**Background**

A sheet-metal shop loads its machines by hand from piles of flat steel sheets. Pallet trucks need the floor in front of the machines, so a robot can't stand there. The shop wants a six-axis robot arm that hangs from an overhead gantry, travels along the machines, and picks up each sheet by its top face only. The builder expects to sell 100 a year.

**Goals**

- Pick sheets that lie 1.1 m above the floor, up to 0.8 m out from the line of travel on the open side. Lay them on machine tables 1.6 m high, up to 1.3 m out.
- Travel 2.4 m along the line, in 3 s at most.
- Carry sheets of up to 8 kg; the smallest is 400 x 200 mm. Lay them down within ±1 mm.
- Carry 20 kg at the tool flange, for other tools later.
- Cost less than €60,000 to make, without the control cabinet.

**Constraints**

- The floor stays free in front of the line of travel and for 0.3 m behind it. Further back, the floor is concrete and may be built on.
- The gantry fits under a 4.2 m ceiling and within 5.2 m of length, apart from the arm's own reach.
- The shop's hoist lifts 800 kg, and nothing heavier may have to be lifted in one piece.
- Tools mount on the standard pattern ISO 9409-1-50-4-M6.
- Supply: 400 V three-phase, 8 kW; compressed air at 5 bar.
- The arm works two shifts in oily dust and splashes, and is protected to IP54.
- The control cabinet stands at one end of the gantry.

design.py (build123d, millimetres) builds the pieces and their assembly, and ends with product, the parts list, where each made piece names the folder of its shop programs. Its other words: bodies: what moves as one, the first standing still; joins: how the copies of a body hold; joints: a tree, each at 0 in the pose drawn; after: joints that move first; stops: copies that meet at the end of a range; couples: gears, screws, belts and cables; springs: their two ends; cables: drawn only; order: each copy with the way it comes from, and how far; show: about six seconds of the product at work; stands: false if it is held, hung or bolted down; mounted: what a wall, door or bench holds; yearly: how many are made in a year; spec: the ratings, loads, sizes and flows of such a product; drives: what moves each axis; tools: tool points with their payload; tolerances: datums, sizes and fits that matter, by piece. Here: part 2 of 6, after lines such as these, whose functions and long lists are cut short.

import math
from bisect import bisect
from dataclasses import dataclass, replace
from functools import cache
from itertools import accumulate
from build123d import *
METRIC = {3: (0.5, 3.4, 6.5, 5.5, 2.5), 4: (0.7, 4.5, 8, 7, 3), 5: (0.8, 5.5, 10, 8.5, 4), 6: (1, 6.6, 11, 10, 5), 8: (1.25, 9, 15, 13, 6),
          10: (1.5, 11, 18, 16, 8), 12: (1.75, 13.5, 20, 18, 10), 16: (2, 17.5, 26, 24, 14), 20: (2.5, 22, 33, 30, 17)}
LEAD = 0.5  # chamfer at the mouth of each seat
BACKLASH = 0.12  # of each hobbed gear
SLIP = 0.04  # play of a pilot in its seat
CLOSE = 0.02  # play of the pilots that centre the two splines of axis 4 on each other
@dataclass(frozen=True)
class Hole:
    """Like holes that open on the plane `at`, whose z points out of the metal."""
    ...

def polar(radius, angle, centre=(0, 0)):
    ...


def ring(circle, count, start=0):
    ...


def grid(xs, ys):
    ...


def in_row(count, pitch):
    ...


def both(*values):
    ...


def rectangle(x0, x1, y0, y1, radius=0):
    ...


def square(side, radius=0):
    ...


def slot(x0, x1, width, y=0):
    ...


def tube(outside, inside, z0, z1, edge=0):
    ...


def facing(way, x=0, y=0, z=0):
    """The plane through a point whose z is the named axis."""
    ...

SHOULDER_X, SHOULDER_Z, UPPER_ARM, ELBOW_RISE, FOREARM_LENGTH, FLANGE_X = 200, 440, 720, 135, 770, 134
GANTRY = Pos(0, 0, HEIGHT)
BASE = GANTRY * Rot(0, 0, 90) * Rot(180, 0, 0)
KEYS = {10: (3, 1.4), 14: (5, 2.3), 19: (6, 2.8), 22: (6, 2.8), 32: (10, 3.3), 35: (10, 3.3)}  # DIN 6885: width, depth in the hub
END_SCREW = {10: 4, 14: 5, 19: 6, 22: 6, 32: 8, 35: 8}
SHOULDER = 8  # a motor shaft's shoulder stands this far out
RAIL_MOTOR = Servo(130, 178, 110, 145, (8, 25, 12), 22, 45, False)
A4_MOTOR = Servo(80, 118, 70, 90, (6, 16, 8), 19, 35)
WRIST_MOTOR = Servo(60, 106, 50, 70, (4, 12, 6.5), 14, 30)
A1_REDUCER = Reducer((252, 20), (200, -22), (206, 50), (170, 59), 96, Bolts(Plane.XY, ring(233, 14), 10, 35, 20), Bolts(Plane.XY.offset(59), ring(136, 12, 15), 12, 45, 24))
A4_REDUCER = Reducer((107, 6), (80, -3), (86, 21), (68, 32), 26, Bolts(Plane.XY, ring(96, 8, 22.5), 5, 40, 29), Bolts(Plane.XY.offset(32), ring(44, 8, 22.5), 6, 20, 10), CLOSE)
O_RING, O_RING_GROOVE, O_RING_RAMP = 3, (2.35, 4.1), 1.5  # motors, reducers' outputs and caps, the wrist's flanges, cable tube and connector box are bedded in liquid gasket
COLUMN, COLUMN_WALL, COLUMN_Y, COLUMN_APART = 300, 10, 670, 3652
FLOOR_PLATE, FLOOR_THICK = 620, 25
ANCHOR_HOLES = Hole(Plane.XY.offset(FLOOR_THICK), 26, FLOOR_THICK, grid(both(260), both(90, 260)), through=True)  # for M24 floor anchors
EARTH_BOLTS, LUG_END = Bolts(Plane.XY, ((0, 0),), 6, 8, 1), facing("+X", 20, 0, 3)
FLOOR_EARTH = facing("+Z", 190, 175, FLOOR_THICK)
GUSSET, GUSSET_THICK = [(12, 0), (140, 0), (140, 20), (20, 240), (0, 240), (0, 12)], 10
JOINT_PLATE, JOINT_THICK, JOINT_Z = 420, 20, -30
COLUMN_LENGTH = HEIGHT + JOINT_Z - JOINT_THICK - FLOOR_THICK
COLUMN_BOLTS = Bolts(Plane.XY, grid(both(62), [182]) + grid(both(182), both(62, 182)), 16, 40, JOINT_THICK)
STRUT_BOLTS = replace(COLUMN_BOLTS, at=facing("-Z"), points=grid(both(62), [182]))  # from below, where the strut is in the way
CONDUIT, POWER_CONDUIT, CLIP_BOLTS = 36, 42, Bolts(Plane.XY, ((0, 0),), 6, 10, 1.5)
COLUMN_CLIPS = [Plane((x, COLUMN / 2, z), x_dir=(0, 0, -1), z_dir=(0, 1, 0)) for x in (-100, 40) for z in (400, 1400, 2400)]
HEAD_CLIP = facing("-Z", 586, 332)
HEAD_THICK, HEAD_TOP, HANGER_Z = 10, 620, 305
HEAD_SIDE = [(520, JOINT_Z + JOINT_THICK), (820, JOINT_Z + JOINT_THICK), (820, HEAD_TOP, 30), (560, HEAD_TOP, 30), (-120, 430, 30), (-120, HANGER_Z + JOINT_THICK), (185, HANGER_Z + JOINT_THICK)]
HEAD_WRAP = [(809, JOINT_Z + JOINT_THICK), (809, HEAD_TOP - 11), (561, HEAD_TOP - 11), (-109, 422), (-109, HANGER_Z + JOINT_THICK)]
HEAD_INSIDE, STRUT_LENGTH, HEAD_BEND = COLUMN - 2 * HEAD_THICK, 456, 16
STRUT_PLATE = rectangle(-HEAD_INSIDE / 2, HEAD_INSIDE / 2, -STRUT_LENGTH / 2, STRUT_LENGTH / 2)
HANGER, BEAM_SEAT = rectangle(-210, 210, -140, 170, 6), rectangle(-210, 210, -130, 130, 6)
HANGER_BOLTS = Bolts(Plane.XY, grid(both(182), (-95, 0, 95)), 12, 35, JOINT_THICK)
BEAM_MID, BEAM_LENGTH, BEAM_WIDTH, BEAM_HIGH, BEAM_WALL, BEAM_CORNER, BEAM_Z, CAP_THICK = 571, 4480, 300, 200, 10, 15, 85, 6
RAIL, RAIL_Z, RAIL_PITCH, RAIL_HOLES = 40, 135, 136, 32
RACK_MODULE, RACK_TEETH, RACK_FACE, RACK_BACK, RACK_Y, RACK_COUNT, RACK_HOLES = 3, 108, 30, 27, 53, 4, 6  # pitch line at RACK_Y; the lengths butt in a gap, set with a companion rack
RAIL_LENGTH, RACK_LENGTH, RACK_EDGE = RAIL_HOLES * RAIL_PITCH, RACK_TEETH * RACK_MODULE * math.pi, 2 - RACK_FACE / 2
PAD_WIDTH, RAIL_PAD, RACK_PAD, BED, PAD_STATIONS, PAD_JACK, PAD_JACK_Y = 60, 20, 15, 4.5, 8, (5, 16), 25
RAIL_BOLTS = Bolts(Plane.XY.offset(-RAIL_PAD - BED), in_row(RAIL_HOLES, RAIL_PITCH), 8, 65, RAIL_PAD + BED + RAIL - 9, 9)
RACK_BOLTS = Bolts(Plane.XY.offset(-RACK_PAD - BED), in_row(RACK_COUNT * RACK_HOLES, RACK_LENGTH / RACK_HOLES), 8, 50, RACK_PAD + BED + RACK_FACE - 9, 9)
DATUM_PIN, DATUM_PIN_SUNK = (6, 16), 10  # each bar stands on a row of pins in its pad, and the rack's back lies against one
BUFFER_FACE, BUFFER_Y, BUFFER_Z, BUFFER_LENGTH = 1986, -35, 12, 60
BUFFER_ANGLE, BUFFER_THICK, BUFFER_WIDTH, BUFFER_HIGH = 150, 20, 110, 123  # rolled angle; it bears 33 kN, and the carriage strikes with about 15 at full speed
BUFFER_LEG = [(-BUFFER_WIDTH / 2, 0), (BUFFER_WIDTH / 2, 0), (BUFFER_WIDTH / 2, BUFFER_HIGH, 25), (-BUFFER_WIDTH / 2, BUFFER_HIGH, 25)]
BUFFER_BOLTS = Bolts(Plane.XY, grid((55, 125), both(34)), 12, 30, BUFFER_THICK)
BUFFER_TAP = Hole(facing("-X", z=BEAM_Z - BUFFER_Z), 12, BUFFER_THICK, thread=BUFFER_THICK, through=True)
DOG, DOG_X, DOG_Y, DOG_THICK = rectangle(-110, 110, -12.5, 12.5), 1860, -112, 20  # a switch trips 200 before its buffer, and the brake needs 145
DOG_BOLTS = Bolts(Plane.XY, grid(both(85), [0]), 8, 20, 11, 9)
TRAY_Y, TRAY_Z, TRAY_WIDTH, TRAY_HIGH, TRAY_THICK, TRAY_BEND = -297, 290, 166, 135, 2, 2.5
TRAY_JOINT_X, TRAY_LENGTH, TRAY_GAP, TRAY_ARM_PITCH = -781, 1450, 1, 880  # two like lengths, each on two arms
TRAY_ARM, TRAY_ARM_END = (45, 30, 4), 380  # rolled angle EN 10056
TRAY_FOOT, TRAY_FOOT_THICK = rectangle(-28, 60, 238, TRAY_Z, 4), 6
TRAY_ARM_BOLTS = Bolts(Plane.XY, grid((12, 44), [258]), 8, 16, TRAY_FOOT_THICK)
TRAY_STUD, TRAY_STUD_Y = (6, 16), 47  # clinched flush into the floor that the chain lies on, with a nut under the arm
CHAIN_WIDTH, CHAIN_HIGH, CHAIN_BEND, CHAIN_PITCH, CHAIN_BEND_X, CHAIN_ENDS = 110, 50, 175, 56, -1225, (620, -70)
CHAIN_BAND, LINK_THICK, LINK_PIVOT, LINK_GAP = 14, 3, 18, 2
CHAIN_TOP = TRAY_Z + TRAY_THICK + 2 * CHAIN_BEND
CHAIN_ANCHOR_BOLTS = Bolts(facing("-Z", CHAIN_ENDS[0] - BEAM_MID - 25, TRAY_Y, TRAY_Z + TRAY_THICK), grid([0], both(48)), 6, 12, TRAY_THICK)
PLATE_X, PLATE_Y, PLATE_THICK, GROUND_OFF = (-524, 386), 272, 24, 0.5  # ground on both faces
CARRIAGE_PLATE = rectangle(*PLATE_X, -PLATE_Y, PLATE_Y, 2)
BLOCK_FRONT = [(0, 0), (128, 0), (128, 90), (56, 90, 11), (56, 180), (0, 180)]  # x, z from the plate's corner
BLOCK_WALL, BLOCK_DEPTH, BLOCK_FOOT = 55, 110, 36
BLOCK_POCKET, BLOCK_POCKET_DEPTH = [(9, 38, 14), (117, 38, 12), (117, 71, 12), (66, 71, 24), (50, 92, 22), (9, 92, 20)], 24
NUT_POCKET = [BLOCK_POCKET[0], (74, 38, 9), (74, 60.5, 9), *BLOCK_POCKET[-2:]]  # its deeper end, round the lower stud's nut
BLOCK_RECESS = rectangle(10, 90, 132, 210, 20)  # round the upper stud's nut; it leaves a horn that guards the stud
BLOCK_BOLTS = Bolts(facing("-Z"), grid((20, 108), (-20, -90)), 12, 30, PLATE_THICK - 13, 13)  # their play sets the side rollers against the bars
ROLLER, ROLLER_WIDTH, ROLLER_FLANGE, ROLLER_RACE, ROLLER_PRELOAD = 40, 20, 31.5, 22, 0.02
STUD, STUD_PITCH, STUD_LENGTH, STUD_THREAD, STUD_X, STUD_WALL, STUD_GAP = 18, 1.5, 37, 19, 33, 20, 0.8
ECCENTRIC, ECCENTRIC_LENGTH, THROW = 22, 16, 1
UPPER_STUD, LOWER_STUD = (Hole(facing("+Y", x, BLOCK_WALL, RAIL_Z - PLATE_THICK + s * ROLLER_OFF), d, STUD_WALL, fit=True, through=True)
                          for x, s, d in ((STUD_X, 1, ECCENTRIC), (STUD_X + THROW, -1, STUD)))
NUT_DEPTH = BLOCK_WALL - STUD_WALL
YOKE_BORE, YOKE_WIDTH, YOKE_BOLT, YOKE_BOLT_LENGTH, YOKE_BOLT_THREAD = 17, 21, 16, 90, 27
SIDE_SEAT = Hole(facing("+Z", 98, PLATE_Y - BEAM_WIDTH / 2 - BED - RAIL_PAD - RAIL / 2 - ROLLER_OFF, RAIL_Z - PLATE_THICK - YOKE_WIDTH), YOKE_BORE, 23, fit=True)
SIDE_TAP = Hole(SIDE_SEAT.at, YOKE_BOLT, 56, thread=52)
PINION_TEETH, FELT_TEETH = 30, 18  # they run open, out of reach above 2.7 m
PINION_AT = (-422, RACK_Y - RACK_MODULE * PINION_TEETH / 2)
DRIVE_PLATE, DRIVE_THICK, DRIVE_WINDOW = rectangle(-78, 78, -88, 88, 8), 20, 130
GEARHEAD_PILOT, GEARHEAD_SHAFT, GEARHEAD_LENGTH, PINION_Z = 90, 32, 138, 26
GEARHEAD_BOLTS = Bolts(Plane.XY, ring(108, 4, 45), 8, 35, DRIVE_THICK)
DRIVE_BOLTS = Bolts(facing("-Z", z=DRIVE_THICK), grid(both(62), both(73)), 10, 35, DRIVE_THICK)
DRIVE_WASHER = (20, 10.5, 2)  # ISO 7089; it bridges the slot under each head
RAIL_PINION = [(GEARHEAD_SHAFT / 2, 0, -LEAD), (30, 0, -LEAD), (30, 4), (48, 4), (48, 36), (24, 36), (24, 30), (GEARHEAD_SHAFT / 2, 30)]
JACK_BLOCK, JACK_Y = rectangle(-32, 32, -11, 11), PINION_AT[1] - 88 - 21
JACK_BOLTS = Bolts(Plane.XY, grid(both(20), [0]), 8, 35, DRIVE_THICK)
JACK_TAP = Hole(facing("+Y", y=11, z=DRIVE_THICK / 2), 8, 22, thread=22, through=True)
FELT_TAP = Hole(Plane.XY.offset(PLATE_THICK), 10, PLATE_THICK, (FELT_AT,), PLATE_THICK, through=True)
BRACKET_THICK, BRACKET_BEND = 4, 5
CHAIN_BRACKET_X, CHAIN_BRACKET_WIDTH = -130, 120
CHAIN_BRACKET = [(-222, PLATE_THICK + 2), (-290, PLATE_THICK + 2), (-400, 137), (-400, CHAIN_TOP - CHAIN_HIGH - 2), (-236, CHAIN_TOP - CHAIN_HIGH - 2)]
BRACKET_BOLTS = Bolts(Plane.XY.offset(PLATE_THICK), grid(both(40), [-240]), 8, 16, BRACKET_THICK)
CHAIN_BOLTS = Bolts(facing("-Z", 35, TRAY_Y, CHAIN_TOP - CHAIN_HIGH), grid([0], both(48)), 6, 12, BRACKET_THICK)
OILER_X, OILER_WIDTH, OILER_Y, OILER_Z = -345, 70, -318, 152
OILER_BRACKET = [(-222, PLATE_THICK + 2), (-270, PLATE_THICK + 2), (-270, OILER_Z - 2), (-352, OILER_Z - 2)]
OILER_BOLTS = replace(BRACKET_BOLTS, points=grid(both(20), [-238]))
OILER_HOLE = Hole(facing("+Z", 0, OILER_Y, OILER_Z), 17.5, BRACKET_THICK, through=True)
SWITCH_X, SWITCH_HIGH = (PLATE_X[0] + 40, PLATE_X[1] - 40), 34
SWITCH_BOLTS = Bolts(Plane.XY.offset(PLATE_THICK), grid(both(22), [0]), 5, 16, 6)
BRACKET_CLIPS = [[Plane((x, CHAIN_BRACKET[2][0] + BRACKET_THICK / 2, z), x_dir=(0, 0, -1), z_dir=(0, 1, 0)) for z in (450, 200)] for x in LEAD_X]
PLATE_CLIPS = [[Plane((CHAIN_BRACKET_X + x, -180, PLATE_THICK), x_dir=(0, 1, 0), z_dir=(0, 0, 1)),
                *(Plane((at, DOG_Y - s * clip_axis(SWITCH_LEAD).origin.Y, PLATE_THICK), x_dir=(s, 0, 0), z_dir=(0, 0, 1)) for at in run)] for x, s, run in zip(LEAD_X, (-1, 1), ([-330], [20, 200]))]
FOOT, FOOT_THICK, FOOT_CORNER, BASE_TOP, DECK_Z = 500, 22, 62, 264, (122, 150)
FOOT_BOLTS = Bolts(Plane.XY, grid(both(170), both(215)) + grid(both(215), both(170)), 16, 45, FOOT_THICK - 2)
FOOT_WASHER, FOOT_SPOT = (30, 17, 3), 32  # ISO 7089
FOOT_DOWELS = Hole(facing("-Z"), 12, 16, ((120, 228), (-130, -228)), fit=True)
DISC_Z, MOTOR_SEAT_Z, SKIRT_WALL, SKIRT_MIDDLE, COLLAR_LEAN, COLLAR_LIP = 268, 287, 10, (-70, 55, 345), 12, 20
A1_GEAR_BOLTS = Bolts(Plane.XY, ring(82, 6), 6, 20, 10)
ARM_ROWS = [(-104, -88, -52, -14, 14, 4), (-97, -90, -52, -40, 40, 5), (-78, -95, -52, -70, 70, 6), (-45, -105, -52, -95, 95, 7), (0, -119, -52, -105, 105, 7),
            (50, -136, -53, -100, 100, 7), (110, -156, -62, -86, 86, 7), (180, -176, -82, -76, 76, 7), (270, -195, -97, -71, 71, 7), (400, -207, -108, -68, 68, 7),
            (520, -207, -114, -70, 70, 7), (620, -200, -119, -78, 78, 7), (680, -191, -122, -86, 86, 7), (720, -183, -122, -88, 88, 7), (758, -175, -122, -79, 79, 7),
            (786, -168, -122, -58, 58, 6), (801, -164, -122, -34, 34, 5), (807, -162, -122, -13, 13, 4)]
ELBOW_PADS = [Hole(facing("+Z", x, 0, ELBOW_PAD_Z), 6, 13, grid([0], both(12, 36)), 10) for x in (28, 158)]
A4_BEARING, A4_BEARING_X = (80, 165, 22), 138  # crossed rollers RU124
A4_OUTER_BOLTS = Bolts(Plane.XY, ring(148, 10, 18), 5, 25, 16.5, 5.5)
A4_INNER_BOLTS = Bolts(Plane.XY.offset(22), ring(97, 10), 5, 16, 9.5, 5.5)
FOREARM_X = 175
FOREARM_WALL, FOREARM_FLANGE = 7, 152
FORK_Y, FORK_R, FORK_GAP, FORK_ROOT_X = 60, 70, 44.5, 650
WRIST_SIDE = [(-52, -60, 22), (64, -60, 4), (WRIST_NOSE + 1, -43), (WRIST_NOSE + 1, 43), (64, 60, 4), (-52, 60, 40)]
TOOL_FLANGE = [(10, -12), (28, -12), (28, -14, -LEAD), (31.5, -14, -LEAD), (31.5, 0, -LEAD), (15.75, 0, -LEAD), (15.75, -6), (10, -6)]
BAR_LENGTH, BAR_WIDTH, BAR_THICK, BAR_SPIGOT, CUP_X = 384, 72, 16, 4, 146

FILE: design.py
BAR_SPARE_HOLES = Hole(Plane.XY.offset(BAR_THICK), 6.6, BAR_THICK, grid(both(48), both(22)), through=True)
# The stem is screwed tight at both ends, its nose on the cap's floor and its foot on the cup's stud, and anaerobic sealant locks and seals all three threads
BUSH_SEAT, STEM, STEM_BORE, STEM_Z, HOLDER_Z, HOLDER_THICK, CAP_LENGTH, CUP_TRAVEL = 14, 8, 4, (-17, 74), 65, 14, 38, 20
STEM_NOSE, STEM_THREADS, CAP_FLATS = 6.2, ((-12, 3), (HOLDER_Z - 2, STEM_Z[1])), (14, 8)  # the flats' width and length
STEM_BUSH = [(STEM / 2, 0, -0.3), (BUSH_SEAT / 2 + 0.015, 0, -LEAD), (BUSH_SEAT / 2 + 0.015, BAR_THICK), (14, BAR_THICK), (14, 24, -LEAD), (5.3, 24),
             (5.3, HOLDER_Z - CUP_TRAVEL, -0.3), (STEM / 2, HOLDER_Z - CUP_TRAVEL, -0.3)]
STEM_CAP, CUP_HOLDER = tube(16, 0, -CAP_LENGTH, 0, LEAD), tube(45, 0, HOLDER_Z, HOLDER_Z + HOLDER_THICK, 1)
SPRING = dict(wire=1.2, outer=14, active_coils=10, free_length=54, fitted_length=HOLDER_Z - 24)
CUP = [(2, -5), (4, -5), (4, 0), (27, 0, 2), (27, 5), (35, 13), (35, 15), (32, 15), (22, 8), (2, 7)]

# ---------------------------------------------------------------- mastering
# Each axis has two reamed holes, one in each of its links, which stand in line (rail, A1) or side by side (A2 to A6) at its zero.
# The encoder is set while a gauge's pins sit in both; the controller keeps the offsets from the robot's calibration
GAUGE, GAUGE_DEPTH, RAIL_GAUGE, A1_GAUGE = 5, 7, (-300, 120), (-217, 47)


def gauge_hole(way, x, y, z, through=0):
    return Hole(facing(way, x, y, z), GAUGE, through or GAUGE_DEPTH, fit=True, through=bool(through))


BEAM_GAUGE = gauge_hole("-Z", RAIL_GAUGE[0] - BEAM_MID, RAIL_GAUGE[1], BEAM_Z, BEAM_WALL)
PLATE_GAUGE = gauge_hole("-Z", *RAIL_GAUGE, 0, PLATE_THICK)
BASE_GAUGE = gauge_hole("+Z", *A1_GAUGE, BASE_TOP)
TURRET_GAUGES = [gauge_hole("-Z", *A1_GAUGE, DISC_Z, 30), gauge_hole("+X", SHOULDER_X + 132.5, 12, SHOULDER_Z)]
ARM_GAUGES = [gauge_hole("-Z", x, (y0 + y1) // 2, back - 1) for x, y0, y1, back, *_ in ARM_ROWS if x in (0, UPPER_ARM)]
ELBOW_GAUGES = [gauge_hole("+X", 96.5, -72, 0), gauge_hole("+Z", *ELBOW_PADS[1].at.origin)]
FOREARM_GAUGES = [gauge_hole("+Z", FOREARM_X + 5, 0, FOREARM_FLANGE / 2), gauge_hole("+Z", FOREARM_LENGTH, -52, FORK_R)]
WRIST_GAUGES = [gauge_hole("+Z", x, y, WRIST_SIDE[-1][1]) for x, y in ((0, -10), (50, 0))]
FLANGE_GAUGE = gauge_hole("+Y", 0, TOOL_FLANGE[3][0], -6)


# ---------------------------------------------------------------- sketches and features
def runs(points):
    """A closed outline as (start, middle, end) runs; middle is None on a straight. A corner's third value is its radius, or its chamfer if negative."""
    ends = []
    for k, corner in enumerate(points):
        here, size = Vector(*corner[:2]), corner[2] if len(corner) > 2 else 0
        back, on = ((Vector(*points[j % len(points)][:2]) - here).normalized() for j in (k - 1, k + 1))
        half = math.radians(back.get_angle(on)) / 2
        leg = size / math.tan(half) if size > 0 else -size
        middle = here + (back + on).normalized() * size * (1 / math.sin(half) - 1) if size > 0 else None
        ends.append((here + back * leg, middle, here + on * leg))
    joined = [run for a, b in zip(ends, ends[1:] + ends[:1]) for run in (a, (a[2], None, b[0]))]
    return [run for run in joined if (run[0] - run[2]).length > 1e-6]


def outline(points, at=Plane.XY):
    return at * Face(Wire([Edge.make_three_point_arc(a, m, b) if m else Edge.make_line(a, b) for a, m, b in runs(points)]))


def egg(big, small, apart):
    """Two circles, the small one `apart` along x, and their tangents."""
    turn = math.degrees(math.acos((big - small) / apart))
    a, b, c, d = polar(big, turn), polar(big, -turn), polar(small, -turn, (apart, 0)), polar(small, turn, (apart, 0))
    return Face(Wire([Edge.make_three_point_arc(a, (-big, 0), b), Edge.make_line(b, c), Edge.make_three_point_arc(c, (apart + small, 0), d), Edge.make_line(d, a)]))


def hexagon(flats):
    return ring(flats / math.cos(math.radians(30)), 6)


def prism(points, z0, z1, at=Plane.XY, mode=Mode.ADD, taper=0):
    """Extrudes an outline from z0 to z1 of a plane."""
    face = at.offset(z0) * (points if isinstance(points, Face) else outline(points))
    way = at.z_dir * math.copysign(1, z1 - z0)
    return extrude(face if face.normal_at().dot(way) > 0 else -face, abs(z1 - z0), taper=taper, mode=mode)


def half_section(profile, at):
    return outline(profile, Plane(at.origin, x_dir=at.x_dir, z_dir=-at.y_dir))


def turned(profile, at=Plane.XY, mode=Mode.ADD):
    """Revolves a profile of (radius, z) about a plane's z."""
    return revolve(half_section(profile, at), Axis(at.origin, at.z_dir), mode=mode)


def drill(*holes):
    """Cuts holes; a thread stands at its major diameter, with the tap drill's hole below it."""
    tools = []
    for h in holes:
        r, lead = h.d / 2, h.ramp or LEAD * h.fit
        wall = [(r + lead, h.above), (r + lead, 0), (r, -lead / math.tan(math.radians(30 if h.ramp else 45)))][not h.above:] if lead else [(r, h.above)]
        if 0 < h.thread < h.depth:
            wall += [(r, -h.thread), (r := r - h.pitch() / 2, -h.thread)]
        tool = Solid.revolve(half_section([(0, h.above), *wall, (r, -h.depth), (0, -h.depth)], Plane.XY), 360, Axis.Z)
        tools += [mouth * tool for mouth in h.mouths()]
    add(tools, mode=Mode.SUBTRACT)


def section(x, y0, y1, z0, z1, n, mid, slope):
    """The outline across X at x: widest at the parting `mid`, from which both halves lean in by `slope`. n: 2 an ellipse, 6 nearly square."""
    y, half, edges = (y0 + y1) / 2, (y1 - y0) / 2, []
    for high in (z1 - mid, z0 - mid):
        lean = min(slope * abs(high), 0.6 * half)
        turns = [k * math.pi / 200 for k in range(201)]
        rise = [abs(math.sin(t)) ** (2 / n) if 0 < k < 200 else 0 for k, t in enumerate(turns)]
        fine = [(y + (half - lean * r) * math.copysign(abs(math.cos(t)) ** (2 / n), math.cos(t)), mid + high * r) for t, r in zip(turns, rise)]
        run = [0, *accumulate(math.dist(a, b) for a, b in zip(fine, fine[1:]))]
        spots = [(bisect(run, s := run[-1] * k / 16) - 1, s) for k in range(1, 16)]
        inner = [[a + (b - a) * (s - run[i]) / (run[i + 1] - run[i]) for a, b in zip(fine[i], fine[i + 1])] for i, s in spots]
        ways = [Vector(0, -lean, way * high).normalized() * (run[-1] / 16) for way in (1, -1)]
        edges.append(Edge.make_spline([Vector(x, *p) for p in (fine[0], *inner, fine[-1])], ways, parameters=list(range(17)), scale=False))
    return Wire(edges)


def even(rows, count):
    """Rows at even steps, on curves that pass through the given ones and never overshoot them."""
    steps = [math.hypot(b[0] - a[0], max(abs(v - u) for u, v in zip(a[1:5], b[1:5]))) for a, b in zip(rows, rows[1:])]
    rates = [[(v - u) / h for u, v in zip(a, b)] for a, b, h in zip(rows, rows[1:], steps)]
    slopes = [rates[0], *([2 * p * q / (p + q) if p * q > 0 else 0 for p, q in zip(a, b)] for a, b in zip(rates, rates[1:])), rates[-1]]
    out = []
    for i in range(count):
        s, k = i * sum(steps) / (count - 1), 0
        while k < len(steps) - 1 and s > steps[k]:
            s, k = s - steps[k], k + 1
        t, h = s / steps[k], steps[k]
        out.append([(1 + 2 * t) * (1 - t) ** 2 * a + t * (1 - t) ** 2 * h * p + t * t * (3 - 2 * t) * b + t * t * (t - 1) * h * q
                    for a, b, p, q in zip(rows[k], rows[k + 1], slopes[k], slopes[k + 1])])
    return out


def body(rows, count=16, at=Plane.XY, draft=2):
    """A smooth solid along X through rows (x, y0, y1, z0, z1, n), parted at z = 0."""
    return Solid.make_loft([at * section(*row, 0, math.tan(math.radians(draft))) for row in even(rows, count)])


def eased(corners):
    """The parabolas that round a line's corners, each from the middle of one side to the middle of the next, by their four Bezier points."""
    return [((a + b) / 2, b + (a - b) / 6, b + (c - b) / 6, (b + c) / 2) for a, b, c in zip(corners, corners[1:], corners[2:])]


def skinned(ribs):
    """A solid under a fair skin that rounds off a closed ring of like ribs, which start in one plane and end in another."""
    ribs = [eased([rib[0] * 2 - rib[1], *rib[1:-1], rib[-1] * 2 - rib[-2]]) for rib in (*ribs, *ribs[:2])]
    bands = [list(zip(*map(eased, zip(*band)))) for band in zip(*ribs)]
    ends = [Face(Wire([Edge.make_bezier(*patch[k]) for patch in bands[k]])) for k in (0, -1)]
    return Solid(Shell([*(Face.make_bezier_surface(patch).to_splines(2, 1e-6) for band in bands for patch in band), *ends]))


def shrunk(rows, wall):
    return [(x, y0 + wall, y1 - wall, z0 + wall, z1 - wall, n) for x, y0, y1, z0, z1, n in rows]


def pad(points, z0, z1, at=Plane.XY):
    """A cast pad whose top is `points`, with draft toward its root."""
    face = at.offset(z1) * outline(points)
    return extrude(face if face.normal_at().dot(at.z_dir) < 0 else -face, z1 - z0, taper=-3)


def lozenge(width, length, radius):
    """A pad's outline that is widest at the parting, y = 0."""
    x, y = width / 2, length / 2
    return [(x + y / 40, 0), (x, y, radius), (-x, y, radius), (-x - y / 40, 0), (-x, -y, radius), (x, -y, radius)]


def strip(line, thick, radius):
    """The outline of bent sheet about its middle line."""
    sides = []
    for side in (1, -1):
        edge = []
        for k, point in enumerate(line):
            ways = [(Vector(*b) - Vector(*a)).normalized() for a, b in zip(line[max(k - 1, 0):k + 1], line[max(k - 1, 0) + 1:k + 2])]
            across = (ways[0] + ways[-1]).normalized().rotate(Axis.Z, 90)
            corner = Vector(*point) + across * side * thick / 2 / across.dot(ways[0].rotate(Axis.Z, 90))
            edge.append((corner.X, corner.Y, (radius + thick * (ways[0].cross(ways[-1]).Z * side < 0)) * (len(ways) - 1)))
        sides += edge[::side]
    return sides


def involute(module, teeth, backlash, over=0):
    """One flank from root to tip as (radius, half angle of the tooth in radians)."""
    pitch = module * teeth / 2
    base = pitch * math.cos(math.radians(20))
    unrolled = lambda r: math.sqrt(max(r * r / base ** 2 - 1, 0)) - math.acos(min(base / r, 1))
    half = (math.pi * module / 2 - backlash) / (2 * pitch) + unrolled(pitch)
    start = max(base, pitch - 1.25 * module)
    return [(r, half - unrolled(r)) for r in (pitch - 1.25 * module, start, (start + pitch) / 2, pitch, pitch + module / 2, pitch + module + over)]


def spur(module, teeth, backlash=BACKLASH, over=0):
    """A gear's outline, with a tooth on +x."""
    flank, edges = involute(module, teeth, backlash, over), []
    for k in range(teeth):
        up, down, after = ([Vector(*polar(r, 360 * j / teeth + way * math.degrees(a))) for r, a in flank] for j, way in ((k, -1), (k, 1), (k + 1, -1)))
        for side in (up, down):
            edges += [Edge.make_line(*side[:2])] + [Edge.make_spline(side[1:])] if flank[1][0] > flank[0][0] else [Edge.make_spline(side[1:])]
        edges += [Edge.make_three_point_arc(up[-1], polar(flank[-1][0], 360 * k / teeth), down[-1]), Edge.make_line(down[0], after[0])]
    return Face(Wire(edges))


def cut_teeth(module, teeth, z0, z1):
    with BuildSketch() as gaps:
        Circle(module * (teeth / 2 + 2))
        add(spur(module, teeth, over=0.2), mode=Mode.SUBTRACT)
    prism(gaps.face(), z0, z1, mode=Mode.SUBTRACT)


def keyway(shaft, z0, z1):
    width, depth = KEYS[shaft]
    prism(rectangle(0, shaft / 2 + depth, -width / 2, width / 2), z0, z1, mode=Mode.SUBTRACT)


def end_tap(shaft, z, way="+Z"):
    """DIN 332 centre hole with its thread."""
    size = END_SCREW[shaft]
    return Hole(facing(way, z=z), size, 2 * size + 3, thread=2 * size + 1)


def keyed_end(shaft, z0, z1, way="+Z"):
    """A bought unit's shaft end from its shoulder at z0, with key and end thread."""
    width, depth = KEYS[shaft]
    low, high = sorted((z0, z1))
    turned(tube(shaft - SLIP / 2, 0, low, high))
    prism(rectangle(0, shaft / 2 + depth - 0.3, -width / 2 + 0.01, width / 2 - 0.01), low + 1, high - 1)
    drill(end_tap(shaft, z1, way))


# ---------------------------------------------------------------- gantry
def plate(points, thick, *holes):
    with BuildPart() as part:
        prism(points, 0, thick)
        if holes:
            drill(*holes)
    return part.part


def folded(line, thick, radius, width, *holes):
    """Bent sheet of one section, centred on x = 0."""
    with BuildPart() as part:
        prism(strip(line, thick, radius), -width / 2, width / 2, Plane.YZ)
        if holes:
            drill(*holes)
    return part.part


COLUMN_TAPS, HEAD_TAP = [CLIP_BOLTS.tapped(COLUMN_WALL).on(clip) for clip in COLUMN_CLIPS], CLIP_BOLTS.tapped(HEAD_THICK).on(HEAD_CLIP)


@cache
def make_column():
    with BuildPart() as part:
        prism(square(COLUMN, BEAM_CORNER), 0, COLUMN_LENGTH)
        prism(square(COLUMN - 2 * COLUMN_WALL, BEAM_CORNER - COLUMN_WALL), 0, COLUMN_LENGTH, mode=Mode.SUBTRACT)
        drill(*COLUMN_TAPS)
    return part.part


@cache
def make_floor_plate():
    return plate(square(FLOOR_PLATE, 20), FLOOR_THICK, ANCHOR_HOLES, EARTH_BOLTS.tapped().on(FLOOR_EARTH))


@cache
def make_gusset():
    return plate(GUSSET, GUSSET_THICK)


COLUMN_HOLES = [h.on(Plane.XY.offset(JOINT_THICK)) for h in (COLUMN_BOLTS.tapped(JOINT_THICK), STRUT_BOLTS.clear())]
HEAD_HOLES = [COLUMN_BOLTS.clear(), STRUT_BOLTS.tapped(JOINT_THICK)]
SEAT_TAPS = HANGER_BOLTS.tapped(JOINT_THICK).on(Plane.XY.offset(JOINT_THICK))


@cache
def make_column_flange():
    return plate(square(JOINT_PLATE, 8), JOINT_THICK, *COLUMN_HOLES)


@cache
def make_head_flange():
    return plate(square(JOINT_PLATE, 8), JOINT_THICK, *HEAD_HOLES)


@cache
def make_head_side():
    return plate(HEAD_SIDE, HEAD_THICK, HEAD_TAP)


@cache
def make_head_wrap():
    return folded(HEAD_WRAP, HEAD_THICK, HEAD_BEND, HEAD_INSIDE)


@cache
def make_head_strut():
    return plate(STRUT_PLATE, HEAD_THICK)


@cache
def make_hanger():
    return plate(HANGER, JOINT_THICK, HANGER_BOLTS.clear())


@cache
def make_beam_seat():
    return plate(BEAM_SEAT, JOINT_THICK, SEAT_TAPS)


BUFFER_FEET = [Plane((s * (BUFFER_FACE + BUFFER_LENGTH), BUFFER_Y, BEAM_Z), x_dir=(s, 0, 0), z_dir=(0, 0, -1)) for s in (-1, 1)]
DOGS = [facing("-Z", s * DOG_X, DOG_Y, BEAM_Z) for s in (-1, 1)]
BEAM_CLIPS = [facing("+Z", 1250, -20, BEAM_Z + BEAM_HIGH), Plane((COLUMN_APART / 2, BEAM_WIDTH / 2, 220), x_dir=(1, 0, 0), z_dir=(0, 1, 0)), facing("+Z", 1100, 100, BEAM_Z + BEAM_HIGH)]
TRAY_FEET = [facing("-Y", TRAY_JOINT_X + x, -BEAM_WIDTH / 2) for x, _ in in_row(4, TRAY_ARM_PITCH)]
RAIL_SEATS = [Plane(Rot(0, 0, a) * facing("-Y", 0, -BEAM_WIDTH / 2 - BED - RAIL_PAD, RAIL_Z).location) for a in (0, 180)]
RACK_SEAT = facing("-Z", math.remainder(PINION_AT[0] - BEAM_MID, RACK_MODULE * math.pi), RACK_Y + RACK_BACK + RACK_EDGE, BEAM_Z - BED - RACK_PAD)  # a gap stands at the pinion
BEAM_TAPS = [bolts.tapped(BEAM_WALL).on(seat) for bolts, seats in ((RAIL_BOLTS, RAIL_SEATS), (RACK_BOLTS, [RACK_SEAT]), (BUFFER_BOLTS, BUFFER_FEET), (DOG_BOLTS, DOGS), (TRAY_ARM_BOLTS, TRAY_FEET),
                                                                   (CLIP_BOLTS, BEAM_CLIPS)) for seat in seats]


def beam_outline(inset=0):
    return rectangle(-BEAM_WIDTH / 2 + inset, BEAM_WIDTH / 2 - inset, BEAM_Z + inset, BEAM_Z + BEAM_HIGH - inset, BEAM_CORNER - inset)


@cache
def make_beam():
    with BuildPart() as part:
        prism(beam_outline(), -BEAM_LENGTH / 2, BEAM_LENGTH / 2, Plane.YZ)
        prism(beam_outline(BEAM_WALL), -BEAM_LENGTH / 2, BEAM_LENGTH / 2, Plane.YZ, Mode.SUBTRACT)
        drill(*BEAM_TAPS, BEAM_GAUGE)
    return part.part


CAP_VENT = Hole(Plane.XY.offset(CAP_THICK), 8, CAP_THICK, ((0, BEAM_Z + 20),), through=True)


@cache
def make_beam_cap():
    return plate(beam_outline(BEAM_WALL / 2), CAP_THICK, CAP_VENT)


def bar(length, low, high, *holes):
    """A pad, or its bed; the pad's face is z = 0."""
    with BuildPart() as part:
        prism(rectangle(-length / 2, length / 2, -PAD_WIDTH / 2, PAD_WIDTH / 2), low, high)
        drill(*holes)
    return part.part


def seat_holes(bolts, length, thick, edge):
    """For the screws, the jacks and the pins along the bar's edge."""
    jacks = grid([x for x, _ in in_row(PAD_STATIONS, round(length / (PAD_STATIONS - 1), -1) - 10)], both(PAD_JACK_Y))
    return [bolts.clear(thick + BED), Hole(Plane.XY, PAD_JACK[0], thick + BED, jacks, thick + BED, through=True),
            Hole(facing("+Z", y=edge - DATUM_PIN[0] / 2), DATUM_PIN[0], DATUM_PIN_SUNK + 2, in_row(PAD_STATIONS, round(length / PAD_STATIONS)), fit=True)]


RACK_PAD_LENGTH = round(RACK_COUNT * RACK_LENGTH)
RAIL_PAD_HOLES, RACK_PAD_HOLES = seat_holes(RAIL_BOLTS, RAIL_LENGTH, RAIL_PAD, -RAIL / 2), seat_holes(RACK_BOLTS, RACK_PAD_LENGTH, RACK_PAD, RACK_EDGE)


@cache
def make_rail_pad():
    return bar(RAIL_LENGTH, -RAIL_PAD, 0, *RAIL_PAD_HOLES)


def make_rack_pad():
    return bar(RACK_PAD_LENGTH, -RACK_PAD, 0, *RACK_PAD_HOLES)


@cache
def make_rail_bed():
    return bar(RAIL_LENGTH, -RAIL_PAD - BED, -RAIL_PAD, *RAIL_PAD_HOLES[:2])


def make_rack_bed():
    return bar(RACK_PAD_LENGTH, -RACK_PAD - BED, -RACK_PAD, *RACK_PAD_HOLES[:2])


@cache
def make_pad_jack():
    size, length = PAD_JACK
    with BuildPart() as part:
        turned([(0, -length), (size / 2, -length, -0.6), (size / 2, 0), (0, 0)])
        prism(hexagon(size / 2), -6, 0, mode=Mode.SUBTRACT)
    return part.part


@cache
def make_rail():
    return plate(rectangle(-RAIL_LENGTH / 2, RAIL_LENGTH / 2, -RAIL / 2, RAIL / 2), RAIL, RAIL_BOLTS.clear(), RAIL_BOLTS.counterbore())


def make_rack():
    """A matched set of lengths, butted; the teeth point to +y, and each length ends in the middle of a gap."""
    pitch, line, lean = RACK_MODULE * math.pi, RACK_BACK + RACK_EDGE, math.tan(math.radians(20))
    tooth = [(side * (pitch / 4 - high * lean), line + high) for side, high in ((-1, -1.25 * RACK_MODULE), (-1, RACK_MODULE), (1, RACK_MODULE), (1, -1.25 * RACK_MODULE))]
    teeth = [(at + x, y) for at, _ in in_row(RACK_TEETH, pitch) for x, y in tooth]
    ends = [(side * (RACK_LENGTH / 2 - back), y) for side in (1, -1) for back, y in ((0, tooth[0][1]), (0, RACK_EDGE + 1), (1, RACK_EDGE))[::side]]
    length = plate(Face(Wire.make_polygon(teeth + ends)), RACK_FACE)
    with BuildPart() as part:
        with Locations(*in_row(RACK_COUNT, RACK_LENGTH)):
            add(length)
        drill(replace(RACK_BOLTS.clear(), d=10), RACK_BOLTS.counterbore())
    return part.part


@cache
def make_buffer_bracket():
    with BuildPart() as part:
        prism(rectangle(0, BUFFER_ANGLE, -BUFFER_WIDTH / 2, BUFFER_WIDTH / 2), 0, BUFFER_THICK)
        prism(BUFFER_LEG, 0, BUFFER_THICK, Plane.YZ)
        drill(BUFFER_BOLTS.clear(), BUFFER_TAP)
    return part.part


def round_part(profile, *holes):
    with BuildPart() as part:
        turned(profile)
        if holes:
            drill(*holes)
    return part.part


@cache
def make_buffer():
    return round_part([(0, -14), (6, -14), (6, 0), (35, 0), (33, BUFFER_LENGTH, 26), (0, BUFFER_LENGTH)])


@cache
def make_switch_dog():
    return plate(DOG, DOG_THICK, DOG_BOLTS.clear(), DOG_BOLTS.counterbore())


TRAY = [(s * (TRAY_WIDTH - TRAY_THICK) / 2, z) for s, z in ((-1, TRAY_HIGH), (-1, TRAY_THICK / 2), (1, TRAY_THICK / 2), (1, TRAY_HIGH))]
TRAYS = [Pos(TRAY_JOINT_X, TRAY_Y, TRAY_Z) * Rot(0, 0, a) * Pos((TRAY_LENGTH + TRAY_GAP) / 2, 0) for a in (0, 180)]
TRAY_STUD_HOLES = Hole(Plane.XY.offset(TRAY_THICK), TRAY_STUD[0], TRAY_THICK, grid([(k * TRAY_ARM_PITCH - TRAY_LENGTH - TRAY_GAP) / 2 for k in (1, 3)], both(TRAY_STUD_Y)), through=True)
TRAY_HOLES = [TRAY_STUD_HOLES, CHAIN_ANCHOR_BOLTS.clear().on(Plane(TRAYS[0].inverse()))]
TRAY_ARM_LENGTH = TRAY_ARM_END - BEAM_WIDTH / 2 - TRAY_FOOT_THICK
TRAY_ARM_AT = Plane((-TRAY_ARM[0] / 2, TRAY_Z, TRAY_FOOT_THICK), x_dir=(1, 0, 0), z_dir=(0, -1, 0))  # on its foot
TRAY_ARM_HOLES = Hole(facing("+Z", TRAY_ARM[0] / 2, TRAY_ARM_LENGTH - TRAY_ARM_END - TRAY_Y, TRAY_ARM[2]), METRIC[TRAY_STUD[0]][1], TRAY_ARM[2], grid([0], both(TRAY_STUD_Y)), through=True)


@cache
def make_tray_arm():
    wide, high, wall = TRAY_ARM
    with BuildPart() as part:
        prism([(0, 0), (wide, 0), (wide, wall), (wall, wall), (wall, high), (0, high)], 0, -TRAY_ARM_LENGTH, Plane.XZ)
        drill(TRAY_ARM_HOLES)
    return part.part


@cache
def make_tray_arm_foot():
    return plate(TRAY_FOOT, TRAY_FOOT_THICK, TRAY_ARM_BOLTS.clear())


@cache
def make_tray():
    return folded(TRAY, TRAY_THICK, TRAY_BEND, TRAY_LENGTH, *TRAY_HOLES)


@cache
def make_tray_stud():
    size, length = TRAY_STUD
    return round_part([(0, 0), (size / 2, 0), (size / 2, length, -0.6), (0, length)])


@cache
def make_tray_nut():
    with BuildPart() as part:
        prism(hexagon(10), 0, 5.2)
        turned([(0, 5.2), (4.7, 5.2), (4, 7), (0, 7)])
        drill(Hole(Plane.XY.offset(7), TRAY_STUD[0], 7))
    return part.part


def chain_run(side, pivots, bars, end_hole):
    """Two side bands of an energy chain with a link plate from each pivot to the next, the cross bars between them and the end bracket."""
    radius, half = CHAIN_HIGH / 2 - 1, CHAIN_WIDTH / 2
    with BuildSketch() as link:
        add(outline([(0, -radius), (CHAIN_PITCH + radius, -radius, radius), (CHAIN_PITCH + radius, radius, radius), (0, radius)]))
        Circle(radius + LINK_GAP, mode=Mode.SUBTRACT)
        with Locations((CHAIN_PITCH, 0)):
            Circle(LINK_PIVOT / 2, mode=Mode.SUBTRACT)
    links = [Pos(*a) * Rot(0, 0, math.degrees(math.atan2(b[1] - a[1], b[0] - a[0]))) * link.face() for a, b in zip(pivots, pivots[1:])]
    x, z = end_hole.at.origin.X, end_hole.at.origin.Z
    with BuildPart() as part:
        for s in (-1, 1):
            prism(side, -TRAY_Y + s * (half - LINK_THICK), -TRAY_Y + s * (half - CHAIN_BAND), Plane.XZ)
            prism(rectangle(x - 20, x + 20, z, z + CHAIN_HIGH), -TRAY_Y + s * half, -TRAY_Y + s * (half - CHAIN_BAND), Plane.XZ)
            add([Solid.extrude(Plane.XZ.offset(-TRAY_Y + s * half) * face, (0, s * (LINK_THICK + 1), 0)) for face in links])
        add([place * Solid.make_box(20, CHAIN_WIDTH - 12, 5, Plane((-10, TRAY_Y - half + 6, -2.5))) for place in bars])
        drill(end_hole)
    return part.part


CHAIN_TAPS = [CHAIN_ANCHOR_BOLTS.tapped().on(facing("+Z", BEAM_MID)), CHAIN_BOLTS.tapped().on(facing("+Z", CHAIN_BRACKET_X))]

@cache
def make_chain_lower():
    floor = TRAY_Z + TRAY_THICK
    bars = [Pos(x, 0, floor + z) for x in range(CHAIN_BEND_X + 20, CHAIN_ENDS[0] - 40, CHAIN_PITCH) for z in (4, CHAIN_HIGH - 4)]
    pivots = [(x, floor + CHAIN_HIGH / 2) for x in range(CHAIN_ENDS[0] - 40, CHAIN_BEND_X - 75, -CHAIN_PITCH)]
    return chain_run(rectangle(CHAIN_BEND_X - 100, CHAIN_ENDS[0], floor, floor + CHAIN_HIGH), pivots, bars, CHAIN_TAPS[0])


@cache
def make_chain_upper():
    centre, inner = (CHAIN_BEND_X, CHAIN_TOP - CHAIN_BEND), CHAIN_BEND - CHAIN_HIGH
    knuckles = [polar(CHAIN_BEND - 3 * (k % 2), 90 + 7.5 * k, centre) for k in range(19)]
    foot = centre[1] - inner + 0.5
    side = [(CHAIN_ENDS[1], CHAIN_TOP - CHAIN_HIGH), (CHAIN_ENDS[1], CHAIN_TOP), *knuckles, (knuckles[-1][0] + 1, foot), (centre[0] - 32, foot),
            *(polar(inner, 255 - 15 * k, centre) for k in range(12))]
    bars = [Pos(x, 0, CHAIN_TOP - z) for x in range(CHAIN_BEND_X + 28, CHAIN_ENDS[1] - 40, CHAIN_PITCH) for z in (4, CHAIN_HIGH - 4)]
    bars += [Pos(centre[0], 0, centre[1]) * Rot(0, -a, 0) * Pos(0, 0, r) for a in range(10, 130, 15) for r in (CHAIN_BEND - 7, inner + 5)]
    middle = CHAIN_BEND - CHAIN_HIGH / 2
    pivots = [polar(middle, 90 + 2 * k * math.degrees(math.asin(CHAIN_PITCH / 2 / middle)), centre) for k in range(6, 0, -1)]
    pivots += [(x, CHAIN_TOP - CHAIN_HIGH / 2) for x in range(CHAIN_BEND_X, CHAIN_ENDS[1] - 70, CHAIN_PITCH)]
    return chain_run(side, pivots, bars, CHAIN_TAPS[1])


# ---------------------------------------------------------------- carriage
PLATE_MID = sum(PLATE_X) / 2
HALF_TURN = Pos(PLATE_MID, 0, 0) * Rot(0, 0, 180) * Pos(-PLATE_MID, 0, 0)
BLOCKS = {hand: [turn * Pos(x, -PLATE_Y, PLATE_THICK) for turn in (Location(), HALF_TURN)] for hand, x in zip((1, -1), PLATE_X)}
DRIVE_SEAT, JACK_SEAT = facing("+Z", *PINION_AT, -DRIVE_THICK), facing("-Z", PINION_AT[0], JACK_Y)
SWITCHES = [facing("+Z", x, DOG_Y) for x in SWITCH_X]
ROBOT_SEAT = Plane(GANTRY.inverse() * BASE)


def handed(feature, hand):
    """A guide block's hole or screws, for the left (1) or the right (-1) block."""
    x, y, z = feature.at.origin
    return replace(feature, at=Plane((hand * x, y, z), feature.at.x_dir, feature.at.z_dir), points=tuple((hand * u, v) for u, v in feature.points))


PLATE_BOLTS = [handed(BLOCK_BOLTS, hand).on(Plane(place)) for hand in BLOCKS for place in BLOCKS[hand]]
PLATE_WINDOW = Hole(Plane.XY.offset(PLATE_THICK), DRIVE_WINDOW, PLATE_THICK, (PINION_AT,), through=True)
PLATE_DOWELS = replace(FOOT_DOWELS, at=Plane.XY, points=tuple((x, -y) for x, y in FOOT_DOWELS.points)).on(ROBOT_SEAT)
PLATE_TAPS = [FOOT_BOLTS.tapped(PLATE_THICK).on(ROBOT_SEAT), DRIVE_BOLTS.tapped(PLATE_THICK).on(DRIVE_SEAT), JACK_BOLTS.tapped(PLATE_THICK).on(JACK_SEAT), FELT_TAP,
              BRACKET_BOLTS.tapped().on(facing("+Z", CHAIN_BRACKET_X)), OILER_BOLTS.tapped().on(facing("+Z", OILER_X)), *(SWITCH_BOLTS.tapped().on(s) for s in SWITCHES),
              *(CLIP_BOLTS.tapped().on(clip) for run in PLATE_CLIPS for clip in run)]


@cache
def make_carriage_plate():
    return plate(CARRIAGE_PLATE, PLATE_THICK, PLATE_WINDOW, PLATE_DOWELS, PLATE_GAUGE, *PLATE_TAPS, *(h for b in PLATE_BOLTS for h in (b.clear(), b.counterbore())))


@cache
def make_guide_block_left():
    with BuildPart() as part:
        prism(BLOCK_FRONT, 0, -BLOCK_WALL, Plane.XZ)
        prism(rectangle(0, BLOCK_FRONT[1][0], 0, BLOCK_DEPTH), 0, BLOCK_FOOT)
        prism(BLOCK_POCKET, 0, -BLOCK_POCKET_DEPTH, Plane.XZ, Mode.SUBTRACT)
        for points in (NUT_POCKET, BLOCK_RECESS):
            prism(points, 0, -NUT_DEPTH, Plane.XZ, Mode.SUBTRACT)
        drill(BLOCK_BOLTS.tapped(), UPPER_STUD, LOWER_STUD, SIDE_SEAT, SIDE_TAP)
    return part.part


@cache
def make_guide_block_right():
    with BuildPart() as part:
        add(make_guide_block_left())
        mirror(about=Plane.YZ, mode=Mode.REPLACE)
    return part.part


def roller_race(gap):
    """The two flanges and the race of a track roller whose tyre starts `gap` above z = 0."""
    flange, race, end = ROLLER_FLANGE / 2, ROLLER_RACE / 2, gap + ROLLER_WIDTH
    return [(flange, 0), (flange, gap - 0.05), (race, gap - 0.05), (race, end + 0.05), (flange, end + 0.05), (flange, end + gap)]


@cache
def make_fixed_roller_stud():
    end = ROLLER_WIDTH + 2 * STUD_GAP
    with BuildPart() as part:
        turned([(0, -STUD_LENGTH), (STUD / 2, -STUD_LENGTH, -1), (STUD / 2, 0), *roller_race(STUD_GAP), (0, end)])
        for z in (-STUD_LENGTH, end - 6):  # a socket for the key at each end
            prism(hexagon(8), z, z + 6, mode=Mode.SUBTRACT)
    return part.part


@cache
def make_roller_stud():
    with BuildPart() as part:
        add(make_fixed_roller_stud())
        turned(tube(ECCENTRIC - SLIP, 0, -ECCENTRIC_LENGTH, 0), facing("+Z", -THROW))
    return part.part


@cache
def make_roller():
    return round_part(tube(ROLLER, ROLLER_RACE + 0.06, STUD_GAP, STUD_GAP + ROLLER_WIDTH, LEAD))


YOKE_GAP = (YOKE_WIDTH - ROLLER_WIDTH) / 2


@cache
def make_side_roller():
    return round_part(tube(ROLLER, ROLLER_RACE + 0.06, YOKE_GAP, YOKE_GAP + ROLLER_WIDTH, LEAD))


@cache
def make_side_roller_ring():
    return round_part([(YOKE_BORE / 2, 0), *roller_race(YOKE_GAP), (YOKE_BORE / 2, YOKE_WIDTH)])


@cache
def make_side_roller_bolt():
    shank, end = (YOKE_BORE - CLOSE) / 2, YOKE_BOLT_THREAD - YOKE_BOLT_LENGTH
    with BuildPart() as part:
        turned([(0, -YOKE_BOLT_LENGTH), (YOKE_BOLT / 2, -YOKE_BOLT_LENGTH, -1), (YOKE_BOLT / 2, end), (shank, end), (shank, 0), (0, 0)])
        prism(hexagon(24), 0, 10)
    return part.part


DRIVE_PILOT = Hole(facing("-Z"), GEARHEAD_PILOT, DRIVE_THICK, fit=True, through=True)
DRIVE_SLOTS = [rectangle(x - 5.5, x + 5.5, y - 8, y + 8, 5.5) for x, y in DRIVE_BOLTS.points]


@cache
def make_drive_plate():
    with BuildPart() as part:
        prism(DRIVE_PLATE, 0, DRIVE_THICK)
        for points in DRIVE_SLOTS:
            prism(points, 0, DRIVE_THICK, mode=Mode.SUBTRACT)
        drill(DRIVE_PILOT, GEARHEAD_BOLTS.clear())
    return part.part


@cache
def make_jack_block():
    return plate(JACK_BLOCK, DRIVE_THICK, JACK_BOLTS.clear(), JACK_TAP)


@cache
def make_rail_pinion():
    with BuildPart() as part:
        turned(RAIL_PINION)
        cut_teeth(RACK_MODULE, PINION_TEETH, 0, 36)
        keyway(GEARHEAD_SHAFT, 0, 36)
    return part.part


GEARHEAD_TAPS = [GEARHEAD_BOLTS.tapped(), RAIL_MOTOR.bolts().tapped().on(Plane.XY.offset(-GEARHEAD_LENGTH))]
GEARHEAD_SHOULDER = DRIVE_THICK + PINION_Z


@cache
def make_gearhead():
    with BuildPart() as part:
        turned(tube(120, 0, -22, 0, 1))
        turned(tube(GEARHEAD_PILOT - SLIP, 0, 0, 36, LEAD))
        turned(tube(110, 0, -100, -12))
        prism(square(RAIL_MOTOR.side, 4), -GEARHEAD_LENGTH, -98)
        back = -GEARHEAD_LENGTH
        turned([(0, back), (RAIL_MOTOR.pilot / 2, back), (RAIL_MOTOR.pilot / 2, back + 5), (20.03, back + 5), (20.03, -60), (30.03, -60), (30.03, 20), (20.03, 20), (20.03, 36), (0, 36)], mode=Mode.SUBTRACT)
        drill(*GEARHEAD_TAPS)
    return part.part


@cache
def make_gearhead_output():
    with BuildPart() as part:
        turned([(0, -59.95), (30, -59.95), (30, 19.95), (20, 19.95), (20, GEARHEAD_SHOULDER), (0, GEARHEAD_SHOULDER)])
        keyed_end(GEARHEAD_SHAFT, GEARHEAD_SHOULDER, GEARHEAD_SHOULDER + 29.5)
    return part.part


@cache
def make_gearhead_input():
    with BuildPart() as part:
        turned(tube(40, 0, SHOULDER, GEARHEAD_LENGTH - 60.5))
        drill(Hole(facing("-Z", z=SHOULDER), RAIL_MOTOR.shaft, RAIL_MOTOR.shaft_length - SHOULDER + 1))
        keyway(RAIL_MOTOR.shaft, SHOULDER, RAIL_MOTOR.shaft_length)
    return part.part


@cache
def make_felt_axle():
    with BuildPart() as part:
        turned([(0, -14), (5, -14), (5, 0), (10, 0), (10, 12.9), (6, 12.9), (6, 37.1), (10, 37.1), (10, 42), (0, 42)])
        prism(hexagon(6), 37, 42, mode=Mode.SUBTRACT)
    return part.part


@cache
def make_felt_pinion():
    with BuildPart() as part:
        prism(spur(RACK_MODULE, FELT_TEETH), 13, 37)
        drill(Hole(Plane.XY.offset(37), 12.1, 24))
    return part.part


CHAIN_BRACKET_HOLES = [BRACKET_BOLTS.clear(), CHAIN_BOLTS.clear(), *(CLIP_BOLTS.tapped(BRACKET_THICK).on(clip) for run in BRACKET_CLIPS for clip in run)]
OILER_BRACKET_HOLES = [OILER_BOLTS.clear(), OILER_HOLE]


@cache
def make_chain_bracket():
    return folded(CHAIN_BRACKET, BRACKET_THICK, BRACKET_BEND, CHAIN_BRACKET_WIDTH, *CHAIN_BRACKET_HOLES)


@cache
def make_oiler_bracket():
    return folded(OILER_BRACKET, BRACKET_THICK, BRACKET_BEND, OILER_WIDTH, *OILER_BRACKET_HOLES)


@cache
def make_oiler():
    return round_part([(0, -34), (4, -34), (4, -16), (8, -16), (8, 0), (18, 0), (28, 14), (28, 85, 8), (0, 85)])


@cache
def make_travel_switch():
    with BuildPart() as part:
        prism(rectangle(-28, 28, -13, 13, 3), 0, SWITCH_BOLTS.grip)
        prism(square(26, 2), 0, SWITCH_HIGH)
        drill(SWITCH_BOLTS.clear().on(Plane.XY.offset(-PLATE_THICK)))
    return part.part


# ---------------------------------------------------------------- bought parts
@cache
def make_screw(size, length, head="ISO4762"):
    _, _, _, across, key = METRIC[size]
    r, tip = size / 2, min(0.12 * size, 0.6)
    across, high, key = {3: (5.7, 1.65, 2), 4: (7.6, 2.2, 2.5), 5: (9.5, 2.75, 3), 6: (10.5, 3.3, 4), 8: (14, 4.4, 5)}[size] if head == "ISO7380" else (across, size, key)
    top = [(across / 2, 0.15 * high), (0.44 * across, 0.5 * high), (0.32 * across, high)] if head == "ISO7380" else [(across / 2, high, -0.1 * size)]
    with BuildPart() as part:
        turned([(0, -length), (r, -length, -tip), (r, 0), (across / 2, 0), *top, (0, high)])
        prism(hexagon(key), 0.45 * high, high, mode=Mode.SUBTRACT)
    return part.part


@cache
def make_thin_nut(size):
    flats, thick = {10: 16, 16: 24, 18: 27}[size], size / 2
    return plate(hexagon(flats), thick, Hole(Plane.XY.offset(thick), size, thick))


@cache
def make_foot_washer():
    return round_part(tube(*FOOT_WASHER[:2], 0, FOOT_WASHER[2]))


@cache
def make_drive_plate_washer():
    return round_part(tube(*DRIVE_WASHER[:2], 0, DRIVE_WASHER[2]))


@cache
def make_dowel(d, length):
    return round_part(tube(d, 0, 0, length, d / 10))


@cache
def make_earth_lug():
    """Ring terminal; the wire leaves toward +x."""
    with BuildPart() as part:
        prism(egg(6, 3, 14), 0, EARTH_BOLTS.grip)
        turned(tube(5.6, 0, 8, LUG_END.origin.X), facing("+X", z=LUG_END.origin.Z))
        drill(EARTH_BOLTS.clear())
    return part.part


END_WASHERS = {10: (14, 1), 14: (20, 1.5), 22: (28, 2), 32: (44, 3), 19: (24, 2)}  # shaft: diameter, thickness


@cache
def make_end_washer(shaft):
    return round_part(tube(END_WASHERS[shaft][0], END_SCREW[shaft] + 0.4, 0, END_WASHERS[shaft][1]))


@cache
def make_key(shaft, start, end):
    width = KEYS[shaft][0]
    return plate(slot(start + width / 2, end - width / 2, width - 0.02), width)


@cache
def make_o_ring(reducer):
    with BuildPart() as part:
        Torus(reducer.back[0] / 2 - O_RING_GROOVE[0] + O_RING / 2, O_RING / 2)
    return part.part


@cache
def make_lip_seal(size):
    shaft, bore, width = (v / k for v, k in zip(size, (2, 2, 1)))
    return round_part([(shaft, 0), (bore, 0), (bore, width), (bore - 2, width), (bore - 2, 2), (shaft + 2, 2), (shaft + 2, width - 1), (shaft, width - 1)])


@cache
def make_bearing_ring(size, outer, *holes):
    bore, outside, width = size[0] / 2, size[1] / 2, size[2]
    r, rib, play = (bore + outside) / 2, min((outside - bore) / 6, 3), 0.03 * outer
    race = [(r + play, 0), (r + play, width / 3 - play), (r + rib + play, width / 3 - play), (r + rib + play, 2 * width / 3 + play), (r + play, 2 * width / 3 + play), (r + play, width)]
    edge = outside if outer else bore
    return round_part([(edge, 0, -0.3), *race, (edge, width, -0.3)], *holes)


def make_a4_bearing_outer():
    return make_bearing_ring.__wrapped__(A4_BEARING, True, A4_OUTER_BOLTS.clear(), A4_OUTER_BOLTS.counterbore())


def make_a4_bearing_inner():
    return make_bearing_ring.__wrapped__(A4_BEARING, False, A4_INNER_BOLTS.tapped())


def rotor_profile(m, play=0):
    journal, drum, back = m.shaft / 2 + 2 + play, 0.27 * m.side + 12 * play, -0.62 * m.length
    return [(0, back - 12 - play), (journal, back - 12 - play), (journal, back - play), (drum, back - play), (drum, -14 + play), (journal, -14 + play), (journal, SHOULDER), (0, SHOULDER)]


PLUG_LENGTH = 62


def motor_plugs(m):
    """Where the power and the encoder lead leave their plugs, on +y; each plane's z points along the lead."""
    if m is WRIST_MOTOR:
        return [facing("-Z", x, m.side / 2 + 6, -k * m.length) for x, k in ((0, 0.6), (16, 0.7))]
    if m is A4_MOTOR:
        return [facing("+Y", y=m.side / 2 + 12, z=-k * m.length) for k in (0.64, 0.86)]
    if m.angled_plugs:
        return [facing("+Z", y=m.side / 2 + out, z=z + PLUG_LENGTH) for out, z in ((46, -0.62 * m.length), (78, 20 - m.length))]
    return [facing("+Y", y=m.side / 2 + 150, z=-k * m.length) for k in (0.4, 0.72)]


def make_stator(m):
    """Housing with winding, brake, encoder and the two keyed plugs."""
    half, notch, cap = m.side / 2, m.circle / 2 / math.sqrt(2) - METRIC[m.screw[0]][3] / 2 - 2, 0.17 * m.length * (m.side > 100)
    with BuildPart() as part:
        prism(square(m.side, -0.06 * m.side), -m.screw[2], 0)
        turned(tube(m.pilot - SLIP, 0, -1, 3 + (m.side > 100), LEAD))
        side = [(half, -notch), (half, notch), (notch, notch, 0.03 * m.side)]
        if m.side > 100:  # cooling fins
            side[1:1] = [(half - deep, y + along) for y in (notch * k / 4 for k in range(-3, 4)) for deep, along in ((0, -2), (4, -2), (4, 2), (0, 2))]
        shell = [(*tuple(Vector(*p[:2]).rotate(Axis.Z, 90 * k))[:2], *p[2:]) for k in range(4) for p in side]
        prism(shell, -m.length + cap, -m.screw[2])
        if m is A4_MOTOR:  # the seam of the brake's cover
            seam = -0.52 * m.length
            prism(square(m.side + 2), seam - 0.8, seam, mode=Mode.SUBTRACT)
            prism([(0.98 * x, 0.98 * y, *corner) for x, y, *corner in shell], seam - 0.8, seam)
        if cap:
            turned(tube(0.68 * m.side, 0, -m.length, -m.length + cap + 1, 3))
            for end, d in zip(motor_plugs(m), (38, 30)):
                root = end.offset(-PLUG_LENGTH)
                turned(tube(d, 0, 0.3 * m.side, root.origin.Y + d / 2, 4), facing("+Y", z=root.origin.Z))
                turned([(0, 0), (d / 2 - 2, 0), (d / 2 - 2, 26), (d / 2 + 1, 26), (d / 2 + 1, 40), (d / 2 - 5, 44), (d / 2 - 7, PLUG_LENGTH), (0, PLUG_LENGTH)], root)
        elif m is WRIST_MOTOR:
            for end in motor_plugs(m):
                prism(rectangle(-7, 7, -6, 7), -22, 0, end)
        else:
            for end in motor_plugs(m):
                prism(square(20, 3), half - 1 - end.origin.Y, 0, end)
        turned(rotor_profile(m, 0.04), mode=Mode.SUBTRACT)
        drill(m.bolts().clear())
    return part.part


def make_rotor(m):
    with BuildPart() as part:
        turned(rotor_profile(m))
        keyed_end(m.shaft, SHOULDER, m.shaft_length)
    return part.part


def output_profile(r, play=0):
    radius, start, end = r.output[0] / 2 + play, max(r.back[1], -40) + 1 if r.flange[0] > 150 else r.front[1] - 7, r.front[1] - 2
    return [(radius, start - play), (radius + 4, start - play), (radius + 4, end + play), (radius, end + play)][1:] + [(radius, r.output[1])]


def make_reducer_case(r, *holes):
    (flange, thick), (back, rear), (front, nose) = r.flange, r.back, r.front
    back, front, room = (back - r.play) / 2, (front - r.play) / 2, output_profile(r, 0.04)
    bore = 20 if r is A4_REDUCER else r.bore / 2 + 0.04
    groove = [(back, -9 - O_RING_GROOVE[1] / 2), (back - O_RING_GROOVE[0], -9 - O_RING_GROOVE[1] / 2), (back - O_RING_GROOVE[0], -9 + O_RING_GROOVE[1] / 2), (back, -9 + O_RING_GROOVE[1] / 2)]
    inside = [(room[-1][0], nose), *room[-2::-1], (bore, room[0][1])]
    spigot = [(back, rear, -LEAD), *groove * (flange > 150), (back, 0)]
    return round_part([(bore, rear), *spigot, (flange / 2, 0), (flange / 2, thick, -LEAD), (front, thick), (front, nose, -LEAD), *inside], r.case_bolts.clear(), *holes)


def make_reducer_output(r):
    outside = output_profile(r)
    outside[-2:] = [(outside[-2][0] - r.play / 2, outside[-2][1]), (outside[-1][0] - r.play / 2, outside[-1][1], -LEAD)]
    return round_part([(r.bore / 2 + 0.04, outside[0][1]), *outside, (r.bore / 2 + 0.04, r.output[1])], r.output_bolts.tapped())


def make_input_gear(m, sleeve, stem, length, grip):
    """A cycloidal reducer's input gear. It is screwed to its motor first, and its cone opens the seal's lip; its splines stay undrawn."""
    size = END_SCREW[m.shaft]
    with BuildPart() as part:
        turned([(m.shaft / 2, SHOULDER), (sleeve / 2, SHOULDER, -LEAD), (sleeve / 2, m.shaft_length + 4), (sleeve / 2 - 3, m.shaft_length + 12), (stem / 2, m.shaft_length + 12), (stem / 2, length, -1),
                (METRIC[size][2] / 2, length), (METRIC[size][2] / 2, m.shaft_length + grip), (METRIC[size][1] / 2, m.shaft_length + grip), (METRIC[size][1] / 2, m.shaft_length + 0.5), (m.shaft / 2, m.shaft_length + 0.5)])
        keyway(m.shaft, SHOULDER, m.shaft_length)
    return part.part


A1_INPUT_TAPS = A1_GEAR_BOLTS.tapped()


def make_a1_input():
    return round_part(tube(A1_REDUCER.bore - SLIP, 66, -82, 0, LEAD), A1_INPUT_TAPS)


def make_a4_wave_generator():
    with BuildPart() as part:
        turned([(A4_MOTOR.shaft / 2, SHOULDER), (19.96, SHOULDER), (19.96, 30.5), (12.96, 30.5), (12.96, 35.5), (A4_MOTOR.shaft / 2, 35.5)])
        keyway(A4_MOTOR.shaft, SHOULDER, 35.5)
    return part.part
